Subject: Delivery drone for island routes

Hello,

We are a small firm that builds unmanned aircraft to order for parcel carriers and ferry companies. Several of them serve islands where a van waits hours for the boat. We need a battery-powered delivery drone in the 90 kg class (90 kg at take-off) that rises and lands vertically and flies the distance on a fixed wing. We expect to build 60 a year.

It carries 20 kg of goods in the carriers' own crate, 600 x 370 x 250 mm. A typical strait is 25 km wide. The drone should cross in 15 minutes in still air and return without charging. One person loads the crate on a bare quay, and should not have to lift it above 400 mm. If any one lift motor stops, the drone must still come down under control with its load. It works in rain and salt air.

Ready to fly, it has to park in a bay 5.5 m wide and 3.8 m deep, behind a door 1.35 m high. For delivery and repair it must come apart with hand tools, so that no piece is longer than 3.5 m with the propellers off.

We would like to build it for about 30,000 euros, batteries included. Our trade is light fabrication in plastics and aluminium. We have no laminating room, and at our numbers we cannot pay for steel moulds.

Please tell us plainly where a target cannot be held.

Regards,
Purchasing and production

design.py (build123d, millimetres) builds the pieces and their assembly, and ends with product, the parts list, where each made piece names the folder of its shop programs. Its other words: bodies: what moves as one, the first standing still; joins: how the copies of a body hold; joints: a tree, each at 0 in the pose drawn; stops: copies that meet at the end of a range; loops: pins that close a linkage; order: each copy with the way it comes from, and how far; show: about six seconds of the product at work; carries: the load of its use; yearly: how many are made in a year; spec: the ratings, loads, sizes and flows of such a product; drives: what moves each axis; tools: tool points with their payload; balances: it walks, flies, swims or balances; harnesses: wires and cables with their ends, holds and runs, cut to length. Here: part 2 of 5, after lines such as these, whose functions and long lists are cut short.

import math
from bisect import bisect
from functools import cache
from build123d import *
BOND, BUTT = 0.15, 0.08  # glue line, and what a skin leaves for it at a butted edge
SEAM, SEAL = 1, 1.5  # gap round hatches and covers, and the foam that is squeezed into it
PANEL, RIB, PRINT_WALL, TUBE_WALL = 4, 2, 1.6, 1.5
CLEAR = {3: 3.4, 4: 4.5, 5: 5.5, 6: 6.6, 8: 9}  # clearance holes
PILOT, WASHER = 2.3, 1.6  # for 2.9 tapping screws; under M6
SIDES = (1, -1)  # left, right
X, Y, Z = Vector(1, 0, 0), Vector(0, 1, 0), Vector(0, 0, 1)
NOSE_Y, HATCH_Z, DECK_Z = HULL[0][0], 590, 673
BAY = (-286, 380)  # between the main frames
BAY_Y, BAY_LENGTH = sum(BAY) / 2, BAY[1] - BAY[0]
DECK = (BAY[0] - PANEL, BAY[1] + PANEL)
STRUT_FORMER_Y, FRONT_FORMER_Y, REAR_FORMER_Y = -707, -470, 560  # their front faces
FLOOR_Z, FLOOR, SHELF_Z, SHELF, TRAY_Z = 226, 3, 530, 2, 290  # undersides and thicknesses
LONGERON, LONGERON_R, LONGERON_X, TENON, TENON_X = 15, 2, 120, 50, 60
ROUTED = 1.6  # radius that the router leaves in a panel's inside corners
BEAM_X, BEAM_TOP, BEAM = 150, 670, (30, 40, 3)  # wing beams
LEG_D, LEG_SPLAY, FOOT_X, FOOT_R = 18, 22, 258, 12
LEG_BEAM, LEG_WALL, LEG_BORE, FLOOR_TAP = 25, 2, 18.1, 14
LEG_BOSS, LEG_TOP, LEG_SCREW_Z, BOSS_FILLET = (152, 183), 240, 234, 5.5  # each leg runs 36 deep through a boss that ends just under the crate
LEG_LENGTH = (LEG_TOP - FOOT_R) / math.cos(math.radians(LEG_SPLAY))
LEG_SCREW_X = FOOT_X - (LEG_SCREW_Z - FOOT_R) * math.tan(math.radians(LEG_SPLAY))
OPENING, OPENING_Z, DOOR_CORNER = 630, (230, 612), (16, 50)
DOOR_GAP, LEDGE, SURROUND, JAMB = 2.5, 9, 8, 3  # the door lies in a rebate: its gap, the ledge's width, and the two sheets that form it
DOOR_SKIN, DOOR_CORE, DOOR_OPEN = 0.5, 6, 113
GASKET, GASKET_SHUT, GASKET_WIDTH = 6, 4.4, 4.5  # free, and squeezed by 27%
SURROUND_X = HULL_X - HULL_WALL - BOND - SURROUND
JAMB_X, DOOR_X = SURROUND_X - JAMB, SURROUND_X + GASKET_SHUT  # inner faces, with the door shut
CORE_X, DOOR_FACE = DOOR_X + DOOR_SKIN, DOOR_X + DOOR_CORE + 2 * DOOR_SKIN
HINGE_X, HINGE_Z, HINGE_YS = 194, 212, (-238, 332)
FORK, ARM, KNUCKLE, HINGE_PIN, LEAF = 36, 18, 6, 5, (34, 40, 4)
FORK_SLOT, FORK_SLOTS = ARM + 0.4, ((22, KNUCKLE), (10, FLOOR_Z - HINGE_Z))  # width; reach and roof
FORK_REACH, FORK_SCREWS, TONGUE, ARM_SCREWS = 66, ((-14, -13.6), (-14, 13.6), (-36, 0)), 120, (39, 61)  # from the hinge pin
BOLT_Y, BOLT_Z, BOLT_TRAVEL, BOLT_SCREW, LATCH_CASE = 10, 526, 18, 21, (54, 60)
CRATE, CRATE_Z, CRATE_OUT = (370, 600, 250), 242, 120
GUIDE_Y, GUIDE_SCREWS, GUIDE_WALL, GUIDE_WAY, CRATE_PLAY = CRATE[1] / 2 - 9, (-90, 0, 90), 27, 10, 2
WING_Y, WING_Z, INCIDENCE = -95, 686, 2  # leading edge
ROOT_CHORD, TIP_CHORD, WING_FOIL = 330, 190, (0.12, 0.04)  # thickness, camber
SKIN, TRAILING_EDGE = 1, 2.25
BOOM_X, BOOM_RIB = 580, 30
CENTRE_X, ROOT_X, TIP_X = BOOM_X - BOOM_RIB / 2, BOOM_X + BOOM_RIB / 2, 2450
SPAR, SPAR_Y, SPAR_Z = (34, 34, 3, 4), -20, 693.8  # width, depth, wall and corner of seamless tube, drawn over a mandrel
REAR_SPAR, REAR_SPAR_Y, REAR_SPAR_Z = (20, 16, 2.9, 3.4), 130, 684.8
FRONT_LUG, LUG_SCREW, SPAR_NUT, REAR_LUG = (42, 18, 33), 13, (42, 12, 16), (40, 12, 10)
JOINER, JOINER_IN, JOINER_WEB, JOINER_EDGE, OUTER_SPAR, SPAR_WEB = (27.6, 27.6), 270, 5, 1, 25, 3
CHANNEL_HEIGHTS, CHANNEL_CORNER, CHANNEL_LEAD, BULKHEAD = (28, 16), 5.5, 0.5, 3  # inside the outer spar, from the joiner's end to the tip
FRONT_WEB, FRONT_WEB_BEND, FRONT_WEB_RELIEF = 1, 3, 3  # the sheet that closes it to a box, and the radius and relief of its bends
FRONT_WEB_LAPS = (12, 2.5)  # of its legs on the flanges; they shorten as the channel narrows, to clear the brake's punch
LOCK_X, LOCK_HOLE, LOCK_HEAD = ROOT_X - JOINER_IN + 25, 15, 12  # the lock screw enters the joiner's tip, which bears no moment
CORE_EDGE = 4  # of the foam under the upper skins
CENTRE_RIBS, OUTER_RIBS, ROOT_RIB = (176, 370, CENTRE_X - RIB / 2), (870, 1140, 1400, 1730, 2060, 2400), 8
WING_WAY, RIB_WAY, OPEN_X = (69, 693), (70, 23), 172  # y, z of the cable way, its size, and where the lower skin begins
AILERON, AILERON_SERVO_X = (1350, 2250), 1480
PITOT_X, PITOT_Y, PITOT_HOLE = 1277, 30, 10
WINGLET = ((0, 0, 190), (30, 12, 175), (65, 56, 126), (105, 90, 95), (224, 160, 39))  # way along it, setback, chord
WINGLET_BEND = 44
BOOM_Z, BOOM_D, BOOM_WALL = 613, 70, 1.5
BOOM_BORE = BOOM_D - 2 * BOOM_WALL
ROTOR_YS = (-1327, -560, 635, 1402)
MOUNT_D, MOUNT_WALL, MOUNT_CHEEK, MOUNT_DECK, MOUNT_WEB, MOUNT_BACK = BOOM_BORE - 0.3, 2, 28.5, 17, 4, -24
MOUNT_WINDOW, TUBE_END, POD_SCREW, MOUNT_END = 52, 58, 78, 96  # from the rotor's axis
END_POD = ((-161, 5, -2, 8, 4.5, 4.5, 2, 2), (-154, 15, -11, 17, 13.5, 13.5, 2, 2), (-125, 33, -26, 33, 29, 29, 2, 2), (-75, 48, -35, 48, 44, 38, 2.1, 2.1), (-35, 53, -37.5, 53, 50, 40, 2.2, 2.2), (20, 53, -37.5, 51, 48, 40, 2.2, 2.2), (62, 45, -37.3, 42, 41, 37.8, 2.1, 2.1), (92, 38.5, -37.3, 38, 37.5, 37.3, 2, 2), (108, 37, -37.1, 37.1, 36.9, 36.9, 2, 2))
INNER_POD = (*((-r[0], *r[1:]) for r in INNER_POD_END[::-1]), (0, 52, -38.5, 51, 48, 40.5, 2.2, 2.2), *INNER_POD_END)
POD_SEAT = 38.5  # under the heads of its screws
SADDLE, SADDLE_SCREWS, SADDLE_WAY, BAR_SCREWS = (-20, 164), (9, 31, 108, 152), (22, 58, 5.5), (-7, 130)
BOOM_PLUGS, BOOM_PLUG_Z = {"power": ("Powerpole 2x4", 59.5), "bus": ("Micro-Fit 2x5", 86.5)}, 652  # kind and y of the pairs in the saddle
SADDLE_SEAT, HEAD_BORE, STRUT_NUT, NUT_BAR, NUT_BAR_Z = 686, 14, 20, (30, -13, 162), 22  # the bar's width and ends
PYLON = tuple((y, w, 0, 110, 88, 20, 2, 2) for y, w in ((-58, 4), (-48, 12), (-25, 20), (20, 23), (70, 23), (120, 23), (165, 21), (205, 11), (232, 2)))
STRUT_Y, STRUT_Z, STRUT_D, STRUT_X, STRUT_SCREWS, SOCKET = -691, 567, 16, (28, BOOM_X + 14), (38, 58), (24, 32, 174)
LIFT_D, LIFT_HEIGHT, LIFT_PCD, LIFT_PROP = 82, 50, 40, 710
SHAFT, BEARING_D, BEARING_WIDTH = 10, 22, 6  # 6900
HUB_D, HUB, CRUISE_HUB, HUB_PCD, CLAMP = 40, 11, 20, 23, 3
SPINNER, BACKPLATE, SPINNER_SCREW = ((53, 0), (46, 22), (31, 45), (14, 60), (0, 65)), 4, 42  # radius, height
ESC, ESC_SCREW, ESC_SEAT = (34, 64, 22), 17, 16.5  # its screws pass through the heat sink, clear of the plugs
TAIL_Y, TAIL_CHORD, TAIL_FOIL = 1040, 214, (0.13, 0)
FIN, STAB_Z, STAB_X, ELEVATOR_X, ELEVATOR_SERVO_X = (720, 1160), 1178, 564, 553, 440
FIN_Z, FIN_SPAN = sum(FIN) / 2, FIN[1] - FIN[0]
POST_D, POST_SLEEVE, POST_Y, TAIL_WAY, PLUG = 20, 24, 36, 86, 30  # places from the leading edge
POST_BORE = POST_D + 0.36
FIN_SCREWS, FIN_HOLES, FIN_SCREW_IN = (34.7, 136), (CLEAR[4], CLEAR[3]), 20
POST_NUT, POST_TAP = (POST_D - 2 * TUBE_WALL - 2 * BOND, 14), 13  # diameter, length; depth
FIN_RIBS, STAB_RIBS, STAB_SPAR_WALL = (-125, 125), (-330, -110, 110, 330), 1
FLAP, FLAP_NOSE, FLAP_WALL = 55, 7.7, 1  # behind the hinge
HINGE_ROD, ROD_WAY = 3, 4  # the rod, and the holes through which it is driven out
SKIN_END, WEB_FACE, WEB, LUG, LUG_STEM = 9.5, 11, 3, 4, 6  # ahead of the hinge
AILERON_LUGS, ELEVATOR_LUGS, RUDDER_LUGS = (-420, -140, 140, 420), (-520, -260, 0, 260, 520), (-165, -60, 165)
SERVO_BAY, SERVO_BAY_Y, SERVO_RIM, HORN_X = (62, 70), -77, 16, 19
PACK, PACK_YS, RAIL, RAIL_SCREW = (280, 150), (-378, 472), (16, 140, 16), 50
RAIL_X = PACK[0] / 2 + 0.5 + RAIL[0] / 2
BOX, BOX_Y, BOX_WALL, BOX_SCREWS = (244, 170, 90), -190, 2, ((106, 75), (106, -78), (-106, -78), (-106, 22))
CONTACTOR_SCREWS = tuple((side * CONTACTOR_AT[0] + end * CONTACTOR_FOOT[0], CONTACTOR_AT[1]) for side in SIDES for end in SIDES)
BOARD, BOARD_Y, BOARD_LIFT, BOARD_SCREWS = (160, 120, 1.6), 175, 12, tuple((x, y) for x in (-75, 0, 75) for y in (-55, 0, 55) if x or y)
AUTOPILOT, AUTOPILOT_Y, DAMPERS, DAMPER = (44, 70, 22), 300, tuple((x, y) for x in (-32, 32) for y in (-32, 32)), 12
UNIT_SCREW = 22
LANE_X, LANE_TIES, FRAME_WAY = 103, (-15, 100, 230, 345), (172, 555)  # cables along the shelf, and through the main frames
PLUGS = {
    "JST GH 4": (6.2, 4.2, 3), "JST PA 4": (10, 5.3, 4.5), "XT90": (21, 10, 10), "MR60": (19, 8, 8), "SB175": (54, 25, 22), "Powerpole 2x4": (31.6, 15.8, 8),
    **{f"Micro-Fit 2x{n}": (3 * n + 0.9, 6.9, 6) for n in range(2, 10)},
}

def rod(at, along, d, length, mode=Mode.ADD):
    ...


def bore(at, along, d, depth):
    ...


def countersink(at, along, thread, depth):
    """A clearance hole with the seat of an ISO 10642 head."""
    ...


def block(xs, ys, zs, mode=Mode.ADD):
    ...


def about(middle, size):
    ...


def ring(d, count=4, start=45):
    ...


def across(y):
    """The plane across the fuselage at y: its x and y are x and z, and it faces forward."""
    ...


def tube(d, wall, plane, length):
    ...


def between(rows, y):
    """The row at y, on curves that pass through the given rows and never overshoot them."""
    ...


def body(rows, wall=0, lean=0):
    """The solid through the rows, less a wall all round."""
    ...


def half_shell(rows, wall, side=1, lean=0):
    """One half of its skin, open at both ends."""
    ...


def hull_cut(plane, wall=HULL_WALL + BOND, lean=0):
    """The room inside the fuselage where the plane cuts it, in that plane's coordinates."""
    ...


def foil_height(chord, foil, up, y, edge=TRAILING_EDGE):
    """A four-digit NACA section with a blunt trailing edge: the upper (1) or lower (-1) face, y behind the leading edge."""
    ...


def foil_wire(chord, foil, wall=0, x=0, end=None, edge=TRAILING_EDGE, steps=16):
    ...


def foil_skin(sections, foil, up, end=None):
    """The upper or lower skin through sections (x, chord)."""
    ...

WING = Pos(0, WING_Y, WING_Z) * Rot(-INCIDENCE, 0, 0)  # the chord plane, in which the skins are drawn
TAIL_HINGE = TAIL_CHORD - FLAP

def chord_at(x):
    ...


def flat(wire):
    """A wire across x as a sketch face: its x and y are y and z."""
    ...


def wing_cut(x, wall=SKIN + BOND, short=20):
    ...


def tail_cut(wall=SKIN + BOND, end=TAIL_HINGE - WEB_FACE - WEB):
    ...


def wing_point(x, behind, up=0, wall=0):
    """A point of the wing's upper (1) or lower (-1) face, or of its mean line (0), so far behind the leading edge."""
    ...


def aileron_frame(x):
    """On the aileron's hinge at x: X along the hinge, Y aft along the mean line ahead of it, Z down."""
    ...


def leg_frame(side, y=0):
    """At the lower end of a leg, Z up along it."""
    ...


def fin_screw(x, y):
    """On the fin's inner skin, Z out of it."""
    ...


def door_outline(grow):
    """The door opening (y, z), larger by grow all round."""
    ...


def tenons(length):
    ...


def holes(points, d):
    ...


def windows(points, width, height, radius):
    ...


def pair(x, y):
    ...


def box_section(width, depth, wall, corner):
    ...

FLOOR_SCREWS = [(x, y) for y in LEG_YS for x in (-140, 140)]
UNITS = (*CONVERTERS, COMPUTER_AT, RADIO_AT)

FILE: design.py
def make_equipment_shelf():
    with BuildPart() as part:
        with BuildSketch(Plane.XY.offset(SHELF_Z)):
            with Locations((0, BAY_Y)):
                Rectangle(2 * LONGERON_X + 2 * LONGERON, BAY_LENGTH - 1)
            holes([(x, y + BOX_Y) for x, y in BOX_SCREWS], CLEAR[3])
            holes([(x, y + BOARD_Y) for x, y in BOARD_SCREWS], CLEAR[3])
            holes([(x, y + AUTOPILOT_Y) for x, y in DAMPERS], CLEAR[3])
            holes([(x, y + side * UNIT_SCREW) for x, y in UNITS for side in SIDES], CLEAR[3])
            holes([(x, y + BOX_Y) for x, y in CONTACTOR_SCREWS], CLEAR[4])
            windows([(0, BOX_Y + 25)], 160, 90, 20)
            windows([p for y in LANE_TIES for side in SIDES for p in pair(LANE_X + side * 6, y)], 3.5, 7, ROUTED)
        extrude(amount=SHELF)
    return part.part


def make_pack_tray():
    length = DECK[0] - FRONT_FORMER_Y - PANEL
    with BuildPart() as part:
        with BuildSketch():
            Rectangle(2 * RAIL_X + RAIL[0] + 3, length)
            tenons(length)
            windows(pair(64, 0), 100, 110, 20)
            holes(pair(RAIL_X, RAIL_SCREW) + pair(RAIL_X, -RAIL_SCREW), CLEAR[5])
        extrude(amount=PANEL)
    return part.part


def make_pack_rail():
    with BuildPart() as part:
        with BuildSketch():
            Rectangle(*RAIL[:2])
            holes([(0, RAIL_SCREW), (0, -RAIL_SCREW)], 5)
            holes([(0, 0)], 6)
        extrude(amount=RAIL[2])
    return part.part


def make_leg_beam():
    """Crosses under the floor. At each end a boss rises through it, with a reamed socket and a cross screw for a leg."""
    with BuildPart() as part:
        with BuildSketch(Plane.XZ) as profile:
            add(hull_cut(across(BAY[0])))
            with Locations((0, FLOOR_Z)):
                Rectangle(386, 100, align=(Align.CENTER, Align.MAX), mode=Mode.INTERSECT)
            with Locations(*pair(sum(LEG_BOSS) / 2, LEG_TOP)):
                Rectangle(LEG_BOSS[1] - LEG_BOSS[0], LEG_TOP - FLOOR_Z, align=(Align.CENTER, Align.MAX))
            fillet([v for v in profile.vertices() if round(abs(v.X)) in LEG_BOSS and round(v.Y) == FLOOR_Z], BOSS_FILLET)
            windows(pair(LONGERON_X, FLOOR_Z), LONGERON + 12, 2 * LONGERON + 0.2, 5.5)
            with Locations(*pair(50, FLOOR_Z - 16)):
                SlotOverall(88, 20, mode=Mode.SUBTRACT)
        extrude(amount=LEG_BEAM / 2, both=True)
        for side in SIDES:
            leg = Plane(leg_frame(side))
            bore(leg.origin, leg.z_dir, LEG_BORE, LEG_LENGTH + LEG_D)
            bore((side * FLOOR_SCREWS[1][0], 0, FLOOR_Z), -Z, 4, FLOOR_TAP)
            countersink((side * LEG_SCREW_X, LEG_BEAM / 2, LEG_SCREW_Z), -Y, 4, LEG_BEAM / 2)
            bore((side * LEG_SCREW_X, 0, LEG_SCREW_Z), -Y, 4, LEG_BEAM)
    return part.part


LEG_HOLE = ((LEG_SCREW_Z - FOOT_R) / math.cos(math.radians(LEG_SPLAY)), 4.2)  # place and diameter


def make_leg():
    with BuildPart() as part:
        add(tube(LEG_D, LEG_WALL, Plane.XY, LEG_LENGTH + LEG_D))
        split(bisect_by=Plane(Pos(0, 0, LEG_LENGTH) * Rot(0, LEG_SPLAY, 0)), keep=Keep.BOTTOM)
        bore((0, -LEG_D, LEG_HOLE[0]), Y, LEG_HOLE[1], 2 * LEG_D)
    return part.part


# ---------------------------------------------------------------- door and crate, drawn shut and stowed

HINGE_HOLES = [(y, HINGE_Z + z) for y in HINGE_YS for z in ARM_SCREWS]
LATCH_HOLES = [(BOLT_Y + side * BOLT_SCREW, BOLT_Z) for side in SIDES]


def latch_openings():
    holes(LATCH_HOLES, CLEAR[4])
    with Locations((BOLT_Y, BOLT_Z)):
        SlotCenterToCenter(BOLT_TRAVEL, 11.4, rotation=90, mode=Mode.SUBTRACT)


def door_sheet(x):
    """A face of the door's sandwich."""
    with BuildPart() as part:
        with BuildSketch(Plane.YZ.offset(x)):
            add(door_outline(-DOOR_GAP))
            holes(HINGE_HOLES, CLEAR[4])
            latch_openings()
        extrude(amount=DOOR_SKIN)
    return part.part


def make_door_panel():
    return door_sheet(DOOR_X)


def make_door_skin():
    return door_sheet(CORE_X + DOOR_CORE)


def make_door_core():
    """Cut out for the hinge arms and the latch block."""
    with BuildPart() as part:
        with BuildSketch(Plane.YZ.offset(CORE_X)):
            add(door_outline(-DOOR_GAP))
            for at, size in (*(((y, HINGE_Z), (ARM, 2 * TONGUE)) for y in HINGE_YS), ((BOLT_Y, BOLT_Z), LATCH_CASE)):
                with Locations(at):
                    Rectangle(size[0] + 2 * BOND, size[1] + 2 * BOND, mode=Mode.SUBTRACT)
        extrude(amount=DOOR_CORE)
    return part.part


def make_latch_block():
    """The latch's screws clamp through it.."""
    with BuildPart() as part:
        with BuildSketch(Plane.YZ.offset(CORE_X)):
            with Locations((BOLT_Y, BOLT_Z)):
                Rectangle(*LATCH_CASE)
            latch_openings()
        extrude(amount=DOOR_CORE)
    return part.part


def make_door_gasket():
    """9000 mm2 of very soft foam at 5 kPa: 45 N on the door, 24 N of it on the bolt."""
    with BuildPart() as part:
        with BuildSketch(Plane.YZ.offset(SURROUND_X)):
            add(door_outline(1 - LEDGE + GASKET_WIDTH))
            add(door_outline(1 - LEDGE), mode=Mode.SUBTRACT)
        extrude(amount=GASKET)
    return part.part


def door_frame(x, thickness, width, opening):
    """A sheet that stands on the floor round the door."""
    with BuildPart() as part:
        with BuildSketch(Plane.YZ.offset(x)):
            with Locations((BAY_Y, FLOOR_Z + FLOOR + BOND)):
                Rectangle(width, OPENING_Z[1] - OPENING_Z[0] + 16, align=(Align.CENTER, Align.MIN))
            add(opening, mode=Mode.SUBTRACT)
        extrude(amount=thickness)
    return part.part


def make_door_surround():
    return door_frame(SURROUND_X, SURROUND, OPENING + 28, [door_outline(0), Pos(0, -20) * door_outline(0)])


def make_door_jamb():
    return door_frame(JAMB_X, JAMB, OPENING + 28, door_outline(-LEDGE))


def make_crate_stop():
    """A web with two sloping cheeks: as the door shuts they push the crate home and stand over its rim."""
    low, high, length, depth = CRATE_Z + CRATE[2] - 18, 570, 320, 36
    with BuildPart() as part:
        with BuildSketch(across(BAY_Y)):
            Polygon((DOOR_X, low), (DOOR_X, high), (DOOR_X - depth, high), (DOOR_X - 3, low), align=None)
        extrude(amount=length / 2, both=True)
        block((DOOR_X - 2, DOOR_X), about(BAY_Y, length + 18), (low, high + 9))
        block((DOOR_X - depth, DOOR_X), about(BAY_Y, length - 6), (low, high - 3), Mode.SUBTRACT)
        block((JAMB_X - 7, JAMB_X + 2), about(BOLT_Y, 16), (high - 3, high), Mode.SUBTRACT)
    return part.part


def make_hinge_fork():
    """Around the hinge pin; the roof of its slot stops the arm's heel."""
    top = FLOOR_Z - HINGE_Z
    with BuildPart() as part:
        block((-FORK_REACH, KNUCKLE), about(0, FORK), (-KNUCKLE, top))
        for reach, roof in FORK_SLOTS:
            with BuildSketch(Plane.XY.offset(-KNUCKLE)):
                RectangleRounded(2 * reach, FORK_SLOT, 3.5)
            extrude(amount=KNUCKLE + roof, mode=Mode.SUBTRACT)
        bore((0, -FORK / 2, 0), Y, HINGE_PIN + 0.05, FORK)
        for x, y in FORK_SCREWS:
            bore((x, y, top), -Z, 4, top + KNUCKLE)
    return part.part


def make_hinge_arm():
    """Its tongue enters the door's edge outside the gasket."""
    inner, outer = CORE_X - HINGE_X, CORE_X + DOOR_CORE - HINGE_X
    with BuildPart() as part:
        with BuildSketch(Plane.XZ):
            with Locations(Rot(0, 0, DOOR_OPEN)):
                with Locations((-5, 0)):
                    RectangleRounded(22, 2 * KNUCKLE, 2)
            Polygon((-3, 0), (5, -2), (outer, 8), (outer, TONGUE), (inner, TONGUE), (inner, 16), (-3, 3), align=None)
            offset(amount=4.5)
            offset(amount=-4.5)
            Circle((HINGE_PIN + 0.1) / 2, mode=Mode.SUBTRACT)
        extrude(amount=ARM / 2, both=True)
        for z in ARM_SCREWS:
            bore((inner, 0, z), X, CLEAR[4], DOOR_CORE)
    return part.part


def make_hinge_leaf():
    with BuildPart() as part:
        with BuildSketch(Plane.YZ.offset(DOOR_X - HINGE_X - LEAF[2])):
            with Locations((0, sum(ARM_SCREWS) / 2)):
                RectangleRounded(*LEAF[:2], 3)
            holes([(0, z) for z in ARM_SCREWS], 4)
        extrude(amount=LEAF[2])
    return part.part


def crate_guide(end):
    """A rebated bar under one end of the crate. Its wall is higher than the crate can jump, and the rebate's blind end is the crate's stop."""
    wall = CRATE[1] / 2 + CRATE_PLAY - GUIDE_Y
    with BuildPart() as part:
        block((-CRATE[0] / 2 - 10, 150), (-9 * end, (wall + 5) * end), (FLOOR_Z + FLOOR, CRATE_Z + GUIDE_WALL))
        with BuildSketch(Plane.XY.offset(CRATE_Z)):
            with Locations((0, (wall - 20) * end)):
                RectangleRounded(CRATE[0], 40, 5.5)
        extrude(amount=GUIDE_WALL, mode=Mode.SUBTRACT)
        for x in GUIDE_SCREWS:
            countersink((x, 0, CRATE_Z), -Z, 4, CRATE_Z - FLOOR_Z)
        if end < 0:  # the way to the right leg's screw
            block(about(-LEG_SCREW_X, GUIDE_WAY), about(0, 60), (FLOOR_Z, LEG_SCREW_Z + GUIDE_WAY / 2), Mode.SUBTRACT)
    return part.part


def make_front_guide():
    return crate_guide(-1)


def make_rear_guide():
    return crate_guide(1)


# ---------------------------------------------------------------- wing

def over_lock(side):
    """The seat of a wing's lock screw, in the coordinates of the skins."""
    return (WING.inverse() * Pos(side * LOCK_X, SPAR_Y, SPAR_Z + SPAR[1] / 2)).position


def make_upper_centre_skin():
    with BuildPart() as part:
        add(foil_skin([(side * CENTRE_X, ROOT_CHORD) for side in SIDES], WING_FOIL, 1))
        for side in SIDES:
            bore(over_lock(side), Z, LOCK_HEAD, 10)
    return part.part


def under_wing(x, y):
    """The point of the lower face at (x, y), in the coordinates of the skins."""
    return (WING.inverse() * Pos(x, y, wing_point(x, y - WING_Y, -1).Z)).position


def make_lower_centre_skin():
    """From the fuselage to a boom: over the bay the wing is open below."""
    with BuildPart() as part:
        add(foil_skin([(side * (CENTRE_X - OPEN_X) / 2, ROOT_CHORD) for side in SIDES], WING_FOIL, -1))
    return part.part


def on_skin(frame):
    """A frame on the aileron's hinge, as seen square to the chord plane."""
    plane = Plane(WING.inverse() * frame)
    return Pos(plane.origin.X, plane.origin.Y) * Rot(0, 0, math.degrees(math.atan(plane.x_dir.Y / plane.x_dir.X)))


def aileron_bay(side):
    with BuildSketch() as bay:
        with Locations(on_skin(aileron_frame(side * sum(AILERON) / 2)) * Pos(0, 80 - SKIN_END)):
            RectangleRounded(AILERON[1] - AILERON[0] + 3, 160, 2.5)
    return bay.sketch


def wing_servo_bay(side):
    with BuildSketch() as bay:
        with Locations(on_skin(aileron_frame(side * AILERON_SERVO_X) * Pos(0, SERVO_BAY_Y, SERVO_RIM - 3))):
            RectangleRounded(SERVO_BAY[0] + SEAM, SERVO_BAY[1] + SEAM, 4.5)
    return bay.sketch


def outer_skin(side, up):
    with BuildPart() as part:
        add(foil_skin([(side * x, chord_at(x)) for x in (ROOT_X, *OUTER_RIBS[:-1], TIP_X)], WING_FOIL, up))
        with BuildSketch():
            add(aileron_bay(side))
            if up < 0:
                add(wing_servo_bay(side))
            if up < 0 < side:
                with Locations((PITOT_X, under_wing(PITOT_X, PITOT_Y).Y)):
                    Circle(PITOT_HOLE / 2)
        extrude(amount=50, both=True, mode=Mode.SUBTRACT)
    return part.part


def make_left_upper_skin():
    return outer_skin(1, 1)


def make_left_lower_skin():
    return outer_skin(1, -1)


def make_right_upper_skin():
    return outer_skin(-1, 1)


def make_right_lower_skin():
    return outer_skin(-1, -1)


SPAR_HOLES = {  # x, from the axis outward, screw
    SPAR: (*((BEAM_X + end * LUG_SCREW, -Y, 6) for end in SIDES), (LOCK_X, Z, 6)),
    REAR_SPAR: ((BEAM_X, -Z, 8), (BEAM_X, Z, 8)),
}


def box_spar(size):
    with BuildPart() as part:
        with BuildSketch(Plane.YZ):
            box_section(*size)
        extrude(amount=ROOT_X - 0.5, both=True)
        for side in SIDES:
            for x, way, screw in SPAR_HOLES[size]:
                bore((side * x, 0, 0), way, CLEAR[screw], size[1])
    return part.part


def make_centre_spar():
    return box_spar(SPAR)


def make_centre_rear_spar():
    return box_spar(REAR_SPAR)


def make_front_wing_lug():
    """Stands on the wing beam, and is screwed to the spar's web on the neutral axis.."""
    with BuildPart() as part:
        Box(*FRONT_LUG, align=(Align.CENTER, Align.CENTER, Align.MIN))
        Hole(4)
        for end in SIDES:
            bore((end * LUG_SCREW, -FRONT_LUG[1] / 2, SPAR_Z - BEAM_TOP), Y, CLEAR[6], FRONT_LUG[1])
    return part.part


def make_spar_nut():
    """Lies inside the spar's web, and takes the front lug's two screws.."""
    with BuildPart() as part:
        Box(*SPAR_NUT)
        for end in SIDES:
            bore((end * LUG_SCREW, -SPAR_NUT[1] / 2, 0), Y, 6, SPAR_NUT[1])
    return part.part


def make_rear_wing_lug():
    """Narrow enough to clear the corners of the spar's bore.."""
    with BuildPart() as part:
        Box(*REAR_LUG)
        Hole(4)
    return part.part


WING_BUSH = (18, REAR_SPAR_Z - REAR_SPAR[1] / 2 - BEAM_TOP)


def make_wing_bush():
    with BuildPart() as part:
        with BuildSketch():
            Circle(WING_BUSH[0] / 2)
            Circle(CLEAR[8] / 2, mode=Mode.SUBTRACT)
        extrude(amount=WING_BUSH[1])
    return part.part


def make_centre_rib():
    with BuildPart() as part:
        with BuildSketch(Plane.YZ):
            add(wing_cut(0))
            ys = SPAR_Y + SPAR[0] / 2 + 0.1, REAR_SPAR_Y - REAR_SPAR[0] / 2 - 0.1
            with Locations((sum(ys) / 2, WING_Z)):
                Rectangle(ys[1] - ys[0], 100, mode=Mode.INTERSECT)
            windows([WING_WAY], *RIB_WAY, 11)
        extrude(amount=RIB / 2, both=True)
    return part.part


def make_nose_rib():
    with BuildPart() as part:
        with BuildSketch(Plane.YZ):
            add(wing_cut(0, SKIN + 0.1))
            with Locations((SPAR_Y - SPAR[0] / 2 - 0.1, WING_Z)):
                Rectangle(100, 100, align=(Align.MAX, Align.CENTER), mode=Mode.INTERSECT)
            windows([(WING_Y + 38, WING_Z + 5)], 24, 15, 7)
        extrude(amount=RIB / 2, both=True)
    return part.part


def make_boom_rib():
    """Closes the centre wing and takes the boom's screws; the cables turn down through its notch."""
    with BuildPart() as part:
        with BuildSketch(Plane.YZ):
            add(wing_cut(0, 0, 0))
            Polygon((SADDLE[0], BEAM_TOP), (SADDLE[1], BEAM_TOP), (SADDLE[1] + 24, BEAM_TOP + 7), (SADDLE[0] - 24, BEAM_TOP + 7), align=None)
            windows([(SPAR_Y, SPAR_Z)], SPAR[0] + 0.2, SPAR[1] + 0.2, SPAR[3])
            windows([(REAR_SPAR_Y, REAR_SPAR_Z)], REAR_SPAR[0] + 7, REAR_SPAR[1] + 0.2, 3.3)
            windows([(WING_WAY[0], BEAM_TOP)], SADDLE_WAY[1], 68, 8)
            windows([(WING_Y + 37, WING_Z + 4.5)], 30, 19, 9)
            windows([(SADDLE[1] + 12, WING_Z - 2.5)], 24, 9, 4)
        extrude(amount=BOOM_RIB / 2, both=True)
        for y in SADDLE_SCREWS:
            bore((0, y, BEAM_TOP), Z, CLEAR[8], 50)
            bore((0, y, SADDLE_SEAT), Z, HEAD_BORE, 50)
    return part.part


def make_root_rib():
    with BuildPart() as part:
        with BuildSketch(Plane.YZ):
            add(wing_cut(ROOT_X + ROOT_RIB))
            windows([(SPAR_Y, SPAR_Z)], JOINER[0] + 0.3, JOINER[1] + 0.3, ROUTED)
            holes([(REAR_SPAR_Y, REAR_SPAR_Z)], 10.1)
            holes([tuple(aileron_frame(ROOT_X + ROOT_RIB / 2).position)[1:]], ROD_WAY + 2)
            windows([WING_WAY], 70, 20, 9)
        extrude(amount=ROOT_RIB / 2, both=True)
    return part.part


RIB_FRONT = SPAR_Y + JOINER[0] / 2 + SPAR_WEB + 0.05


def rib_back(x):
    return WING_Y + chord_at(x) - FLAP - WEB_FACE - WEB


def core_plane(*corners):
    """The flat underside of a skin's core, through three places (x, y) on its edge."""
    a, b, c = (wing_point(x, y - WING_Y, 1, SKIN + CORE_EDGE) for x, y in corners)
    up = (c - a).cross(b - a)
    return Plane(a, Y.cross(up), up)


CENTRE_BAY = (SPAR_Y + SPAR[0] / 2 + 1, REAR_SPAR_Y - REAR_SPAR[0] / 2 - 1)
CENTRE_CORE = core_plane((0, CENTRE_BAY[0]), (0, CENTRE_BAY[1]), (1, CENTRE_BAY[0]))
OUTER_CORE = core_plane((ROOT_X, RIB_FRONT), (ROOT_X, rib_back(ROOT_X)), (TIP_X, RIB_FRONT))


def under_core(x, y, plane=OUTER_CORE):
    return Vector(x, y, (plane.origin - Vector(x, y, 0)).dot(plane.z_dir) / plane.z_dir.Z)


@cache
def wing_room(*xs):
    return Solid.make_loft([WING * foil_wire(chord_at(x), WING_FOIL, SKIN + BOND, x, chord_at(x) * 0.9) for x in xs])


def skin_core(plane, room, corners):
    """Rigid foam under an upper skin, behind the main spar: the skin then bears 0.5% of strain without buckling.."""
    with BuildPart() as part:
        with BuildSketch():
            Polygon(*[tuple(plane.to_local_coords(under_core(x, y, plane)))[:2] for x, y in corners], align=None)
        extrude(amount=20)
        add(plane.to_local_coords(room), mode=Mode.INTERSECT)
    return part.part


def make_centre_skin_core():
    half = (CENTRE_RIBS[1] - CENTRE_RIBS[0] - RIB - 1) / 2
    return skin_core(CENTRE_CORE, wing_room(-ROOT_X, ROOT_X), [(end * half, y) for end in SIDES for y in CENTRE_BAY[::end]])


@cache
def make_left_skin_core():
    inner, outer = SPAR_SPAN[0] + 1, OUTER_RIBS[-1] - PANEL
    return skin_core(OUTER_CORE, wing_room(ROOT_X, TIP_X), [(inner, RIB_FRONT + 0.5), (outer, RIB_FRONT + 0.5), (outer, rib_back(outer) - 1), (inner, rib_back(inner) - 1)])


def make_right_skin_core():
    return mirror(make_left_skin_core(), Plane.YZ)


def rib_slot(x):
    """Middle (y, z), length and depth of the cable way in the rib at x."""
    y = (RIB_FRONT + rib_back(x)) / 2
    low, high = wing_point(x, y - WING_Y, -1, SKIN).Z, under_core(x, y).Z
    return y, (low + high) / 2, (rib_back(x) - RIB_FRONT) / 2, min(round(high - low) - 9, 10)


def outer_rib(number):
    """From the main spar to the rear web, under the skin's core."""
    x, cored = OUTER_RIBS[number - 1], number < len(OUTER_RIBS)
    half = (RIB if cored else PANEL) / 2
    web = Plane(aileron_frame(x) * Pos(0, -WEB_FACE - WEB - 0.05, 0))
    rear = [(web.origin.Y - ((x + half - web.origin.X) * web.y_dir.X + (z - web.origin.Z) * web.y_dir.Z) / web.y_dir.Y, z) for z in about(WING_Z, 100)]
    with BuildPart() as part:
        with BuildSketch(Plane.YZ):
            add(wing_cut(x + half))
            Polygon((RIB_FRONT, WING_Z + 50), (RIB_FRONT, WING_Z - 50), *rear, align=None, mode=Mode.INTERSECT)
            if cored:
                Polygon(*[tuple(under_core(x + half, y) - Z * 0.05)[1:] for y in (WING_Y, WING_Y + ROOT_CHORD)], (RIB_FRONT, STAB_Z), align=None, mode=Mode.SUBTRACT)
            with Locations(rib_slot(x)[:2]):
                SlotOverall(*rib_slot(x)[2:], rotation=-3.5, mode=Mode.SUBTRACT)
        extrude(amount=half, both=True)
    return part.part


def make_wing_rib_a():
    return outer_rib(1)


def make_wing_rib_b():
    return outer_rib(2)


def make_wing_rib_c():
    return outer_rib(3)


def make_wing_rib_d():
    return outer_rib(4)


def make_wing_rib_e():
    return outer_rib(5)


def make_wing_rib_f():
    return outer_rib(6)


SPAR_SPAN, JOINER_SCREWS = (ROOT_X + ROOT_RIB, TIP_X - 22), (35, 245)
SPAR_BACK = SPAR_Y + JOINER[0] / 2 + SPAR_WEB
SPAR_FRONT = SPAR_BACK - OUTER_SPAR
CHANNEL = (ROOT_X + JOINER_IN + 12, SPAR_SPAN[1] - 4)
FRONT_WEB_SPAN = [x + end * (CHANNEL_CORNER + 0.5) for x, end in zip(CHANNEL, SIDES)]  # of its legs
FRONT_WEB_Y = SPAR_Y - JOINER[0] / 2 - BOND  # its inner face
BULKHEADS = [about(x, BULKHEAD + 2 * CHANNEL_CORNER + 2) for x in OUTER_RIBS[1:]]  # the stretch over which each is cut down


def spar_face(x, up):
    """The height of the outer spar's upper (1) or lower (-1) face."""
    return up * min(up * wing_point(x, y - WING_Y - 0.5, up, SKIN + BOND).Z for y in (SPAR_FRONT, SPAR_BACK))


def channel_face(x, up=0):
    """The height of its channel's upper (1) or lower (-1) face, or of the middle (0). All three run straight."""
    inner, outer = ((spar_face(at, 1) + spar_face(at, -1) + up * height) / 2 for at, height in zip(CHANNEL, CHANNEL_HEIGHTS))
    return inner + (outer - inner) * (x - CHANNEL[0]) / (CHANNEL[1] - CHANNEL[0])


def bulkhead_depth(x):
    """How far behind the spar's front face the legs of the front web seat at x, to the next tenth."""
    share = (x - FRONT_WEB_SPAN[0]) / (FRONT_WEB_SPAN[1] - FRONT_WEB_SPAN[0])
    return math.ceil(10 * (FRONT_WEB_LAPS[0] + (FRONT_WEB_LAPS[1] - FRONT_WEB_LAPS[0]) * share)) / 10


def outer_spar(side):
    """A tapered channel with the joiner in its root. The front web closes it to a box, and seats on low bulkheads ahead of the ribs.."""
    xs = [SPAR_SPAN[0] + (SPAR_SPAN[1] - SKIN - BOND - SPAR_SPAN[0]) * k / 8 for k in range(9)]

    def edge(face, xs):
        return [(side * x, face(x, up)) for up in (-1, 1) for x in xs[::-up]][::side]

    with BuildPart() as part:
        with BuildSketch(across(SPAR_BACK)):
            Polygon(*edge(spar_face, xs), align=None)
        extrude(amount=OUTER_SPAR)
        with BuildSketch(across(SPAR_FRONT + FRONT_WEB_LAPS[1])) as mouth:
            Polygon(*edge(channel_face, CHANNEL), align=None)
            fillet(mouth.vertices(), CHANNEL_CORNER)
        extrude(amount=OUTER_SPAR, mode=Mode.SUBTRACT)
        chamfer(part.faces().sort_by(Axis.Y)[0].inner_wires()[0].edges(), CHANNEL_LEAD)
        with BuildSketch(across(SPAR_BACK - SPAR_WEB)) as bays:
            Polygon(*edge(channel_face, CHANNEL), align=None)
            with Locations(*[(side * x, SPAR_Z) for x in OUTER_RIBS[1:]]):
                Rectangle(BULKHEAD, 50, mode=Mode.SUBTRACT)
            fillet(bays.vertices(), CHANNEL_CORNER)
            with Locations((side * ROOT_X, SPAR_Z)):
                RectangleRounded(2 * JOINER_IN + 12, JOINER[1] + 0.2, CHANNEL_CORNER)
        extrude(amount=OUTER_SPAR, mode=Mode.SUBTRACT)
        for stretch in BULKHEADS:
            with BuildSketch(across(SPAR_FRONT + bulkhead_depth(stretch[0]))):
                Polygon(*edge(channel_face, stretch), align=None)
            extrude(amount=OUTER_SPAR, mode=Mode.SUBTRACT)
        for x in JOINER_SCREWS:
            bore((side * (ROOT_X + x), SPAR_BACK, SPAR_Z), -Y, CLEAR[5], SPAR_WEB)
    return part.part


def make_left_spar():
    return outer_spar(1)


def make_right_spar():
    return outer_spar(-1)


FRONT_WEB_LEGS = [SPAR_FRONT + lap - FRONT_WEB_Y for lap in FRONT_WEB_LAPS]  # from the inner face

def front_web_bend():
    """The ends of the line at which the upper leg's bend leaves the web."""
    return [Vector(x - FRONT_WEB_SPAN[0], 0, channel_face(x, 1) - channel_face(x) - BOND - FRONT_WEB - FRONT_WEB_BEND) for x in FRONT_WEB_SPAN]


def make_spar_front_web():
    """Closes either outer spar to a torsion box: its legs are bonded between the flanges, and its tongue onto the joiner, with toughened epoxy.."""
    start, end = front_web_bend()
    tongue = [(x - FRONT_WEB_SPAN[0], JOINER[1] / 2 - JOINER_EDGE) for x in (ROOT_X + JOINER_IN, SPAR_SPAN[0] + 1)]
    with BuildPart() as part:
        with BuildSketch(Plane.XZ):
            Polygon((end.X, 0), (end.X, end.Z), (start.X, start.Z), *tongue, (tongue[1][0], 0), align=None)
            holes([(start.X - FRONT_WEB_RELIEF / 2, start.Z)], FRONT_WEB_RELIEF)
        extrude(amount=FRONT_WEB)
        with BuildSketch(Plane(start + Y * FRONT_WEB_BEND, Y, end - start)):
            Circle(FRONT_WEB_BEND + FRONT_WEB)
            Circle(FRONT_WEB_BEND, mode=Mode.SUBTRACT)
            Rectangle(20, 20, align=(Align.MAX, Align.MIN), mode=Mode.INTERSECT)
            with Locations((0, FRONT_WEB_BEND)):
                Rectangle(FRONT_WEB_LEGS[0], FRONT_WEB, align=Align.MIN)
        extrude(amount=(end - start).length)
        tips = Y * FRONT_WEB_LEGS[0], X * end.X + Y * FRONT_WEB_LEGS[1]
        split(bisect_by=Plane(tips[0], z_dir=(tips[1] - tips[0]).cross(Z)))
        mirror(about=Plane.XY)
    return part.part


def front_web_frame(side):
    """Where its legs begin: X along the middle of the channel, Y aft."""
    inner, outer = (Vector(side * x, FRONT_WEB_Y, channel_face(x)) for x in FRONT_WEB_SPAN)
    return Plane(inner, outer - inner, (outer - inner).cross(Y)).location


def make_wing_joiner():
    """Slides into the centre spar with 0.4 of play, tapered end first. It is solid where it bears, and its flanges thin with the moment.."""
    with BuildPart() as part:
        Box(2 * JOINER_IN, *JOINER)
        chamfer(part.edges().filter_by(Axis.X), JOINER_EDGE)
        with BuildSketch(Plane.XZ):
            Polygon((-JOINER_IN, JOINER[1] / 2 - 3), (10 - JOINER_IN, JOINER[1] / 2), (-JOINER_IN, JOINER[1] / 2), align=None)
            mirror(about=Plane.XZ)
        extrude(amount=JOINER[0], both=True, mode=Mode.SUBTRACT)
        with BuildSketch(across(JOINER[0] / 2 - JOINER_WEB)) as pockets:
            for near, far in ((-25, LOCK_X - ROOT_X + 12), (JOINER_SCREWS[0] + 10, JOINER_SCREWS[1] - 10)):
                Polygon(*[(near, -8), (far, -10.5), (far, 10.5), (near, 8)][::1 if far > near else -1], align=None)
            fillet(pockets.vertices(), 5.5)
        extrude(amount=JOINER[0], mode=Mode.SUBTRACT)
        bore((LOCK_X - ROOT_X, 0, JOINER[1] / 2), -Z, 6, LOCK_HOLE)
        for x in JOINER_SCREWS:
            bore((x, JOINER[0] / 2, 0), -Y, 5, JOINER[0])
    return part.part


def lug_mortises(lugs):
    with Locations(*[(x, 0) for x in lugs]):
        SlotCenterToCenter(LUG_STEM - 0.6, LUG + 0.2, rotation=90, mode=Mode.SUBTRACT)


def make_wing_rear_web():  # drawn about the aileron's hinge
    frame = aileron_frame(sum(AILERON) / 2)
    room = Solid.make_loft([WING * foil_wire(chord_at(x), WING_FOIL, SKIN + BOND, x, chord_at(x) * 0.95) for x in (ROOT_X, TIP_X)], ruled=True)
    plane = Plane(frame * across(-WEB_FACE).location)
    ends = [(frame.inverse() * aileron_frame(x)).position.X for x in (SPAR_SPAN[0] + 2, SPAR_SPAN[1])]
    with BuildPart() as part:
        with BuildSketch(across(-WEB_FACE)):
            with Locations((sum(ends) / 2, 0)):
                Rectangle(ends[0] - ends[1], 50)
            add(plane.to_local_coords(room.intersect(Face.make_rect(6000, 100, plane)).faces()[0]), mode=Mode.INTERSECT)
            lug_mortises(AILERON_LUGS)
        extrude(amount=WEB)
    return part.part


@cache
def make_left_winglet():
    sections = []
    for way in range(0, WINGLET[-1][0] + 1, 14):
        (back, chord), cant = between(WINGLET, way), min(way / WINGLET_BEND, math.pi / 2)
        at = Pos(WINGLET_BEND * math.sin(cant), back, way + WINGLET_BEND * (1 - math.cos(cant) - cant)) * Rot(0, -math.degrees(cant), 0)
        sections.append(at * foil_wire(chord, (WING_FOIL[0] - cant / 50, WING_FOIL[1] * (1 - cant / 2)), steps=10))
    with BuildPart() as part:
        add(Solid.make_loft(sections))
        with BuildSketch(Plane.YZ):  # plug
            add(flat(foil_wire(TIP_CHORD, WING_FOIL, SKIN + BOND, end=TIP_CHORD - 25)))
        extrude(amount=-14)
        line = Plane((WING * Pos(TIP_X, 0, 0)).inverse() * aileron_frame(TIP_X - 20))
        bore(line.origin, -line.x_dir, ROD_WAY, 80)
    return part.part


def make_right_winglet():
    return mirror(make_left_winglet(), Plane.YZ)


# ---------------------------------------------------------------- booms

BOOM_HOLES = (  # y, direction and diameter, tube by tube
    [(STRUT_Y, -Z, CLEAR[6])],
    [*((y, Z, CLEAR[8]) for y in SADDLE_SCREWS), *((y, Z, CLEAR[4]) for y in BAR_SCREWS), (WING_WAY[0], -Z, 4)],  # the last is a drain
    [(TAIL_Y + POST_Y, Z, POST_SLEEVE + 0.25), (TAIL_Y + POST_Y, -Z, POST_SLEEVE + 0.25), (TAIL_Y + TAIL_WAY, Z, 18)],
)


def saddle_way():
    with BuildSketch() as way:
        with Locations((0, WING_WAY[0])):
            RectangleRounded(*SADDLE_WAY)
    return way.sketch


def boom_tube(bay):
    """The tube between two rotors."""
    start, end = ROTOR_YS[bay] + TUBE_END, ROTOR_YS[bay + 1] - TUBE_END
    with BuildPart() as part:
        add(tube(BOOM_D, BOOM_WALL, across(end), end - start))
        for y in (ROTOR_YS[bay] + POD_SCREW, ROTOR_YS[bay + 1] - POD_SCREW):
            bore((-BOOM_D, y, 0), X, CLEAR[4], 2 * BOOM_D)
        for y, along, d in BOOM_HOLES[bay]:
            bore((0, y, 0), along, d, BOOM_D)
        if bay == 1:
            with BuildSketch():
                add(saddle_way())
            extrude(amount=BOOM_D, mode=Mode.SUBTRACT)
    return part.part


def make_front_boom_tube():
    return boom_tube(0)


def make_centre_boom_tube():
    return boom_tube(1)


def make_rear_boom_tube():
    return boom_tube(2)


PHASE_WAY = (-63, 26, 30)  # y, width, length


def phase_way():
    with BuildSketch() as way:
        with Locations((0, PHASE_WAY[0])):
            RectangleRounded(*PHASE_WAY[1:], 6)
    return way.sketch


def motor_mount(start):
    """A length of profile that plugs into the tubes, where the pod's screws locate it while the glue sets. The motor stands on its web, and the controller hangs under it.."""
    with BuildPart() as part:
        with BuildSketch(across(MOUNT_END)) as profile:
            Circle(MOUNT_D / 2 - MOUNT_WALL)
            Rectangle(2 * MOUNT_CHEEK, MOUNT_D, mode=Mode.INTERSECT)
            with Locations((0, MOUNT_DECK - MOUNT_WEB / 2)):
                Rectangle(MOUNT_D, MOUNT_WEB, mode=Mode.SUBTRACT)
            fillet([v for v in profile.vertices() if v.Y > MOUNT_DECK - 1], 1.5)
        rod((0, start, 0), Y, MOUNT_D, MOUNT_END - start)
        extrude(amount=MOUNT_END - start, mode=Mode.SUBTRACT)
        for zs in ((MOUNT_DECK, MOUNT_D), (MOUNT_BACK, -MOUNT_D)):
            block(about(0, BOOM_D), about(0, 2 * MOUNT_WINDOW), zs, Mode.SUBTRACT)
        for x, y in ring(LIFT_PCD):
            countersink((x, y, MOUNT_DECK - MOUNT_WEB), Z, 4, MOUNT_WEB)
        for side in SIDES:
            bore((0, side * ESC_SCREW, MOUNT_DECK), -Z, 3, MOUNT_WEB)
            if side * POD_SCREW > start:
                bore((-BOOM_D, side * POD_SCREW, 0), X, 4, 2 * BOOM_D)
        if start < PHASE_WAY[0]:
            with BuildSketch():
                add(phase_way())
            extrude(amount=MOUNT_D, mode=Mode.SUBTRACT)
    return part.part


def make_end_mount():
    return motor_mount(-MOUNT_WINDOW)


def make_inner_mount():
    return motor_mount(-MOUNT_END)


def pod_half(rows, side, notch, screws):
    with BuildPart() as part:
        for y in screws:
            rod((0, y, 0), X * side, 14, BOOM_D)
        add(body(rows, PRINT_WALL / 2), mode=Mode.INTERSECT)
        bore((0, -200, 0), Y, BOOM_D, 400)
        add(half_shell(rows, PRINT_WALL, side))
        if rows is END_POD:
            add(Solid.make_cylinder(4.2, 3.5, Plane((0, rows[0][0] - 0.5, 3), Z * side, Y), 180))
        with BuildSketch(Plane.YZ):
            Polygon(*notch, align=None)
        extrude(amount=BOOM_D, both=True, mode=Mode.SUBTRACT)
        bore((0, 0, MOUNT_DECK - 1), Z, LIFT_D + 7, BOOM_D)
        middle, slots, down = (-88, 6, 1) if rows is END_POD else (0, 9, -1)
        with BuildSketch():  # the controller's grille faces the ground, and drains the pod
            with Locations((0, middle)), GridLocations(1, 9, 1, slots):
                SlotOverall(34, 4)
        extrude(amount=down * BOOM_D, mode=Mode.SUBTRACT)
        for y in screws:
            bore((0, y, 0), X * side, CLEAR[4], BOOM_D)
            bore((side * POD_SEAT, y, 0), X * side, 9, BOOM_D)
    return part.part


END_NOTCH = ((-38, 20), (62, 20), (48, 60), (-50, 60))
INNER_NOTCH = ((-26, 13), (26, 13), (56, 60), (-56, 60))


def make_end_pod_a():
    return pod_half(END_POD, 1, END_NOTCH, [POD_SCREW])


def make_end_pod_b():
    return pod_half(END_POD, -1, END_NOTCH, [POD_SCREW])


def make_inner_pod():
    return pod_half(INNER_POD, 1, INNER_NOTCH, [POD_SCREW, -POD_SCREW])


def make_boom_saddle():
    with BuildPart() as part:
        with BuildSketch(Plane.XY.offset(BOOM_D / 2 - 5)):
            with Locations((0, sum(SADDLE) / 2)):
                RectangleRounded(BOOM_RIB, SADDLE[1] - SADDLE[0], 8)
            holes([(0, y) for y in SADDLE_SCREWS], CLEAR[8])
            add(saddle_way(), mode=Mode.SUBTRACT)
            holes([(0, y) for y in BAR_SCREWS], 16)
        extrude(amount=BEAM_TOP - BOOM_Z - BOOM_D / 2 + 5)
        bore((0, SADDLE[0], 0), Y, BOOM_D, SADDLE[1] - SADDLE[0])
        split(bisect_by=Plane.XY.offset(BOOM_D / 2 - 3))
    return part.part


def boom_nut(width, *ys):
    """A length of bar whose crown fits the boom's bore."""
    with BuildSketch(across(ys[1])) as crown:
        Circle(BOOM_BORE / 2 - 0.05)
        with Locations((0, NUT_BAR_Z)):
            Rectangle(width, BOOM_D, align=(Align.CENTER, Align.MIN), mode=Mode.INTERSECT)
    extrude(crown.sketch, amount=ys[1] - ys[0])


def make_saddle_nut():
    """Takes all four of the boom's screws and doubles the tube round the cable way."""
    with BuildPart() as part:
        boom_nut(*NUT_BAR)
        with BuildSketch():
            add(saddle_way())
        extrude(amount=BOOM_D, mode=Mode.SUBTRACT)
        for ys, thread in ((SADDLE_SCREWS, 8), (BAR_SCREWS, 4)):
            for y in ys:
                bore((0, y, 0), Z, thread, BOOM_D)
    return part.part


def make_strut_nut():
    with BuildPart() as part:
        boom_nut(STRUT_NUT, *about(0, STRUT_NUT))
        bore((0, 0, 0), Z, 6, BOOM_D)
    return part.part


def make_plug_holder():
    """Lines the way through saddle and tube, and holds the two plug pairs at which the boom comes off.."""
    with BuildPart() as part:
        with BuildSketch(Plane.XY.offset(NUT_BAR_Z - 1)):
            add(saddle_way())
            offset(amount=-BOND)
            for kind, y in BOOM_PLUGS.values():
                windows([(0, y)], PLUGS[kind][1] + 1, PLUGS[kind][0] + 1, 0.5)
        extrude(amount=BEAM_TOP - BOOM_Z - NUT_BAR_Z)
        chamfer([edge for face in part.faces().filter_by(Axis.Z) for wire in face.inner_wires() for edge in wire.edges()], 0.4)
    return part.part


def make_pylon():
    with BuildPart() as part:
        add(body(PYLON))
        split(bisect_by=Plane.XY.offset(DECK_Z - BOOM_Z), keep=Keep.BOTTOM)
        bore((0, -200, 0), Y, BOOM_D + 2 * BOND, 600)
        with BuildSketch():
            with Locations((0, sum(SADDLE) / 2)):
                RectangleRounded(BOOM_RIB + 1, SADDLE[1] - SADDLE[0] + 1, 8)
        extrude(amount=BOOM_D, mode=Mode.SUBTRACT)
        block(about(0, BOOM_RIB + 1), (SADDLE[0] - 11, SADDLE[1] + 11), (BEAM_TOP - BOOM_Z - 0.5, BOOM_D), Mode.SUBTRACT)
    return part.part


def make_strut():
    with BuildPart() as part:
        add(tube(STRUT_D, TUBE_WALL, Plane.YZ.offset(STRUT_X[0]), STRUT_X[1] - STRUT_X[0]))
        for x in STRUT_SCREWS:
            bore((x, -STRUT_D, 0), Y, CLEAR[5], 2 * STRUT_D)
        bore((BOOM_X, 0, -STRUT_D), Z, CLEAR[6], 2 * STRUT_D)
    return part.part


def make_strut_socket():
    with BuildPart() as part:
        with BuildSketch(Plane.YZ.offset(STRUT_X[0])):
            RectangleRounded(*SOCKET[:2], 10)
            Circle(STRUT_D / 2 + 0.15, mode=Mode.SUBTRACT)
        extrude(amount=SOCKET[2] - STRUT_X[0])
        chamfer(part.edges().group_by(Axis.X)[-1], 1)
        for x in STRUT_SCREWS:
            bore((x, -STRUT_D, 0), Y, CLEAR[5], 2 * STRUT_D)
    return part.part


FOOT_SEAT = STRUT_Z - BOOM_Z - STRUT_D / 2 - 3


def make_strut_foot():
    with BuildPart() as part:
        with BuildSketch(Plane.YZ) as profile:
            Polygon((-11, FOOT_SEAT), (11, FOOT_SEAT), (13, -28), (-13, -28), align=None)
            fillet(profile.vertices().group_by(Axis.Y)[0], 5)
            holes([(0, STRUT_Z - BOOM_Z)], STRUT_D + 0.3)
        extrude(amount=16, both=True)
        bore((0, -20, 0), Y, BOOM_D, 40)
        bore((0, 0, 0), -Z, CLEAR[6], BOOM_D)
    return part.part


def make_clamp_plate():
    with BuildPart() as part:
        with BuildSketch():
            Circle(HUB_D / 2 - 2)
            holes(ring(HUB_PCD), CLEAR[4])
        extrude(amount=CLAMP)
    return part.part


def make_spinner_backplate():
    with BuildPart() as part:
        with BuildSketch():
            Circle(SPINNER[0][0])
            holes([(0, 0)], SHAFT + 0.2)
            holes(ring(HUB_PCD), CLEAR[4])
            holes(ring(70), 22)
            holes(pair(SPINNER_SCREW, 0), 3)
        extrude(amount=BACKPLATE)
    return part.part


def make_spinner():
    inner = [(max(r - 2, 0), z - 2 * z / SPINNER[-1][1]) for r, z in SPINNER]
    with BuildPart() as part:
        with BuildSketch(Plane.XZ):
            with BuildLine():
                for line in (SPINNER, inner):
                    Spline(*line, tangents=((-0.2, 1), (-1, 0.1)))
                Line(SPINNER[0], inner[0])
                Line(SPINNER[-1], inner[-1])
            make_face()
        revolve(axis=Axis.Z)
        for side in SIDES:
            block((side * (SPINNER_SCREW - 6), side * 51), about(0, 12), (0, 5))
            bore((side * SPINNER_SCREW, 0, 0), Z, CLEAR[3], 5)
            bore((side * SPINNER_SCREW, 0, 5), Z, 6.5, 50)
        with BuildSketch(Plane.XZ):
            RectangleRounded(34, 44, 9)
        extrude(amount=60, both=True, mode=Mode.SUBTRACT)
    return part.part


# ---------------------------------------------------------------- tail

def tail_bays(servos):
    with BuildSketch() as bays:
        with Locations(*[(x, TAIL_HINGE + SERVO_BAY_Y) for x in servos]):
            RectangleRounded(SERVO_BAY[0] + SEAM, SERVO_BAY[1] + SEAM, 4.5)
    return bays.sketch


def fin_seats():
    return [(fin_screw(side * (FIN_SPAN / 2 - FIN_SCREW_IN), y), d) for side in SIDES for y, d in zip(FIN_SCREWS, FIN_HOLES)]


def tail_skin(half_span, servos=(), screwed=False):
    with BuildPart() as part:
        add(foil_skin([(side * half_span, TAIL_CHORD) for side in SIDES], TAIL_FOIL, 1, TAIL_HINGE - SKIN_END))
        if servos:
            with BuildSketch():
                add(tail_bays(servos))
            extrude(amount=30, mode=Mode.SUBTRACT)
        for seat, d in fin_seats() if screwed else ():
            bore(seat.origin + seat.z_dir, -seat.z_dir, d, 4)
    return part.part


def make_outer_fin_skin():
    return tail_skin(FIN_SPAN / 2)


def make_inner_fin_skin():
    return tail_skin(FIN_SPAN / 2, [0], True)


def make_upper_stabilizer_skin():
    return tail_skin(STAB_X)


def make_lower_stabilizer_skin():
    return tail_skin(STAB_X, [ELEVATOR_SERVO_X, -ELEVATOR_SERVO_X])


def tail_openings():
    """The bore for a post or spar, and the cable way behind it."""
    with BuildSketch() as openings:
        with Locations((POST_Y, 0)):
            Circle(POST_BORE / 2)
        with Locations((TAIL_WAY, 0)):
            SlotOverall(68, 17)
    return openings.sketch


def make_tail_rib():
    with BuildPart() as part:
        with BuildSketch(Plane.YZ):
            add(tail_cut())
            add(tail_openings(), mode=Mode.SUBTRACT)
        extrude(amount=RIB / 2, both=True)
    return part.part


def tail_web(half_span, lugs):
    with BuildPart() as part:
        with BuildSketch(across(-WEB_FACE)):
            Rectangle(2 * half_span - 1, 2 * (foil_height(TAIL_CHORD, TAIL_FOIL, 1, TAIL_HINGE - WEB_FACE) - SKIN - 0.1))
            lug_mortises(lugs)
        extrude(amount=WEB)
    return part.part


def make_fin_web():
    return tail_web(FIN_SPAN / 2, RUDDER_LUGS)


def make_stabilizer_web():
    return tail_web(STAB_X, ELEVATOR_LUGS)


def make_fin_post():
    foot = BOOM_Z - BOOM_D / 2 - FIN_Z
    with BuildPart() as part:
        add(tube(POST_D, TUBE_WALL, Plane.XY.offset(foot), FIN_SPAN / 2 - foot))
        for side in SIDES:
            bore((0, 0, side * (FIN_SPAN / 2 - FIN_SCREW_IN)), Y, CLEAR[4], POST_D)
    return part.part


def make_post_nut():
    with BuildPart() as part:
        rod((0, 0, 0), Z, *POST_NUT)
        bore((0, POST_NUT[0] / 2, POST_NUT[1] / 2), -Y, 4, POST_TAP)
    return part.part


def make_stabilizer_spar():
    return tube(POST_D, STAB_SPAR_WALL, Plane.YZ.offset(-STAB_X), 2 * STAB_X)


UPRIGHT = Plane((0, 0, 0), Y, Z)  # for a fin's section: its x runs aft


def make_fin_foot():
    """Stands on the boom, and plugs into the fin. Its sleeve crosses the boom, and keeps the wires from the fin's post."""
    top = FIN[0] - BOOM_Z
    sections = [Pos(0, -ahead, z) * Rot(0, 90, 0) * foil_wire(TAIL_CHORD + ahead, (thick, 0), steps=10) for z, ahead, thick in ((22, 22, 0.17), (50, 6, 0.14), (78, 0, 0.13), (top, 0, TAIL_FOIL[0]))]
    with BuildPart() as part:
        add(Solid.make_loft(sections))
        with BuildSketch(UPRIGHT.offset(top)):
            add(tail_cut(end=TAIL_HINGE - WEB_FACE - WEB - 1))
        extrude(amount=PLUG)
        with BuildSketch(UPRIGHT):
            add(tail_openings())
        extrude(amount=top + PLUG, mode=Mode.SUBTRACT)
        with BuildSketch(UPRIGHT):
            Polygon((52, -11), (100, -11), (190, -2), (190, 2), (100, 11), (52, 11), align=None)
        extrude(amount=top - 3, mode=Mode.SUBTRACT)
        bore((0, -50, 0), Y, BOOM_D + 2 * BOND, 300)
        rod((0, POST_Y, -BOOM_D / 2), Z, POST_SLEEVE, BOOM_D + 2)
        bore((0, POST_Y, -BOOM_D / 2), Z, POST_BORE, BOOM_D + 2)
        for side in SIDES:
            fin_screw_holes(side, top + FIN_SCREW_IN)
    return part.part


def fin_screw_holes(side, z):
    for y, d, depth in zip(FIN_SCREWS, (CLEAR[4], PILOT), (6, 10.5)):
        seat = Plane(Pos(0, 0, z) * Rot(0, -side * 90, 0) * fin_screw(0, y).location)
        bore(seat.origin, -seat.z_dir, d, depth)


@cache
def make_left_stabilizer_tip():
    """Ends the stabilizer, and plugs into the top of the fin."""
    inner, low = STAB_X - BOOM_X, FIN[1] - STAB_Z
    with BuildPart() as part:
        add(Solid.make_loft([foil_wire(TAIL_CHORD, TAIL_FOIL, x=x, steps=10) for x in (inner, -inner)], ruled=True))
        add(Solid.make_loft([Pos(0, 1.5, z) * Rot(0, 90, 0) * foil_wire(TAIL_CHORD - 3, TAIL_FOIL, steps=10) for z in (low, 0.5)], ruled=True))
        for plane, length in ((UPRIGHT.offset(low - PLUG), PLUG), (Plane.YZ.offset(inner - PLUG / 2), PLUG / 2)):
            with BuildSketch(plane):
                add(tail_cut(end=TAIL_HINGE - WEB_FACE - WEB - 1))
            extrude(amount=length)
            with BuildSketch(plane):
                add(tail_openings())
            extrude(amount=length + 1, mode=Mode.SUBTRACT)
        block((inner + 0.5, 11), about(TAIL_WAY, 68), about(0, 18), Mode.SUBTRACT)
        block(about(0, 18), about(TAIL_WAY, 68), (low + 0.5, 0), Mode.SUBTRACT)
        fin_screw_holes(1, low - FIN_SCREW_IN)
        bore((inner, TAIL_HINGE, 0), X, ROD_WAY, -2 * inner)
    return part.part


def make_right_stabilizer_tip():
    return mirror(make_left_stabilizer_tip(), Plane.YZ)
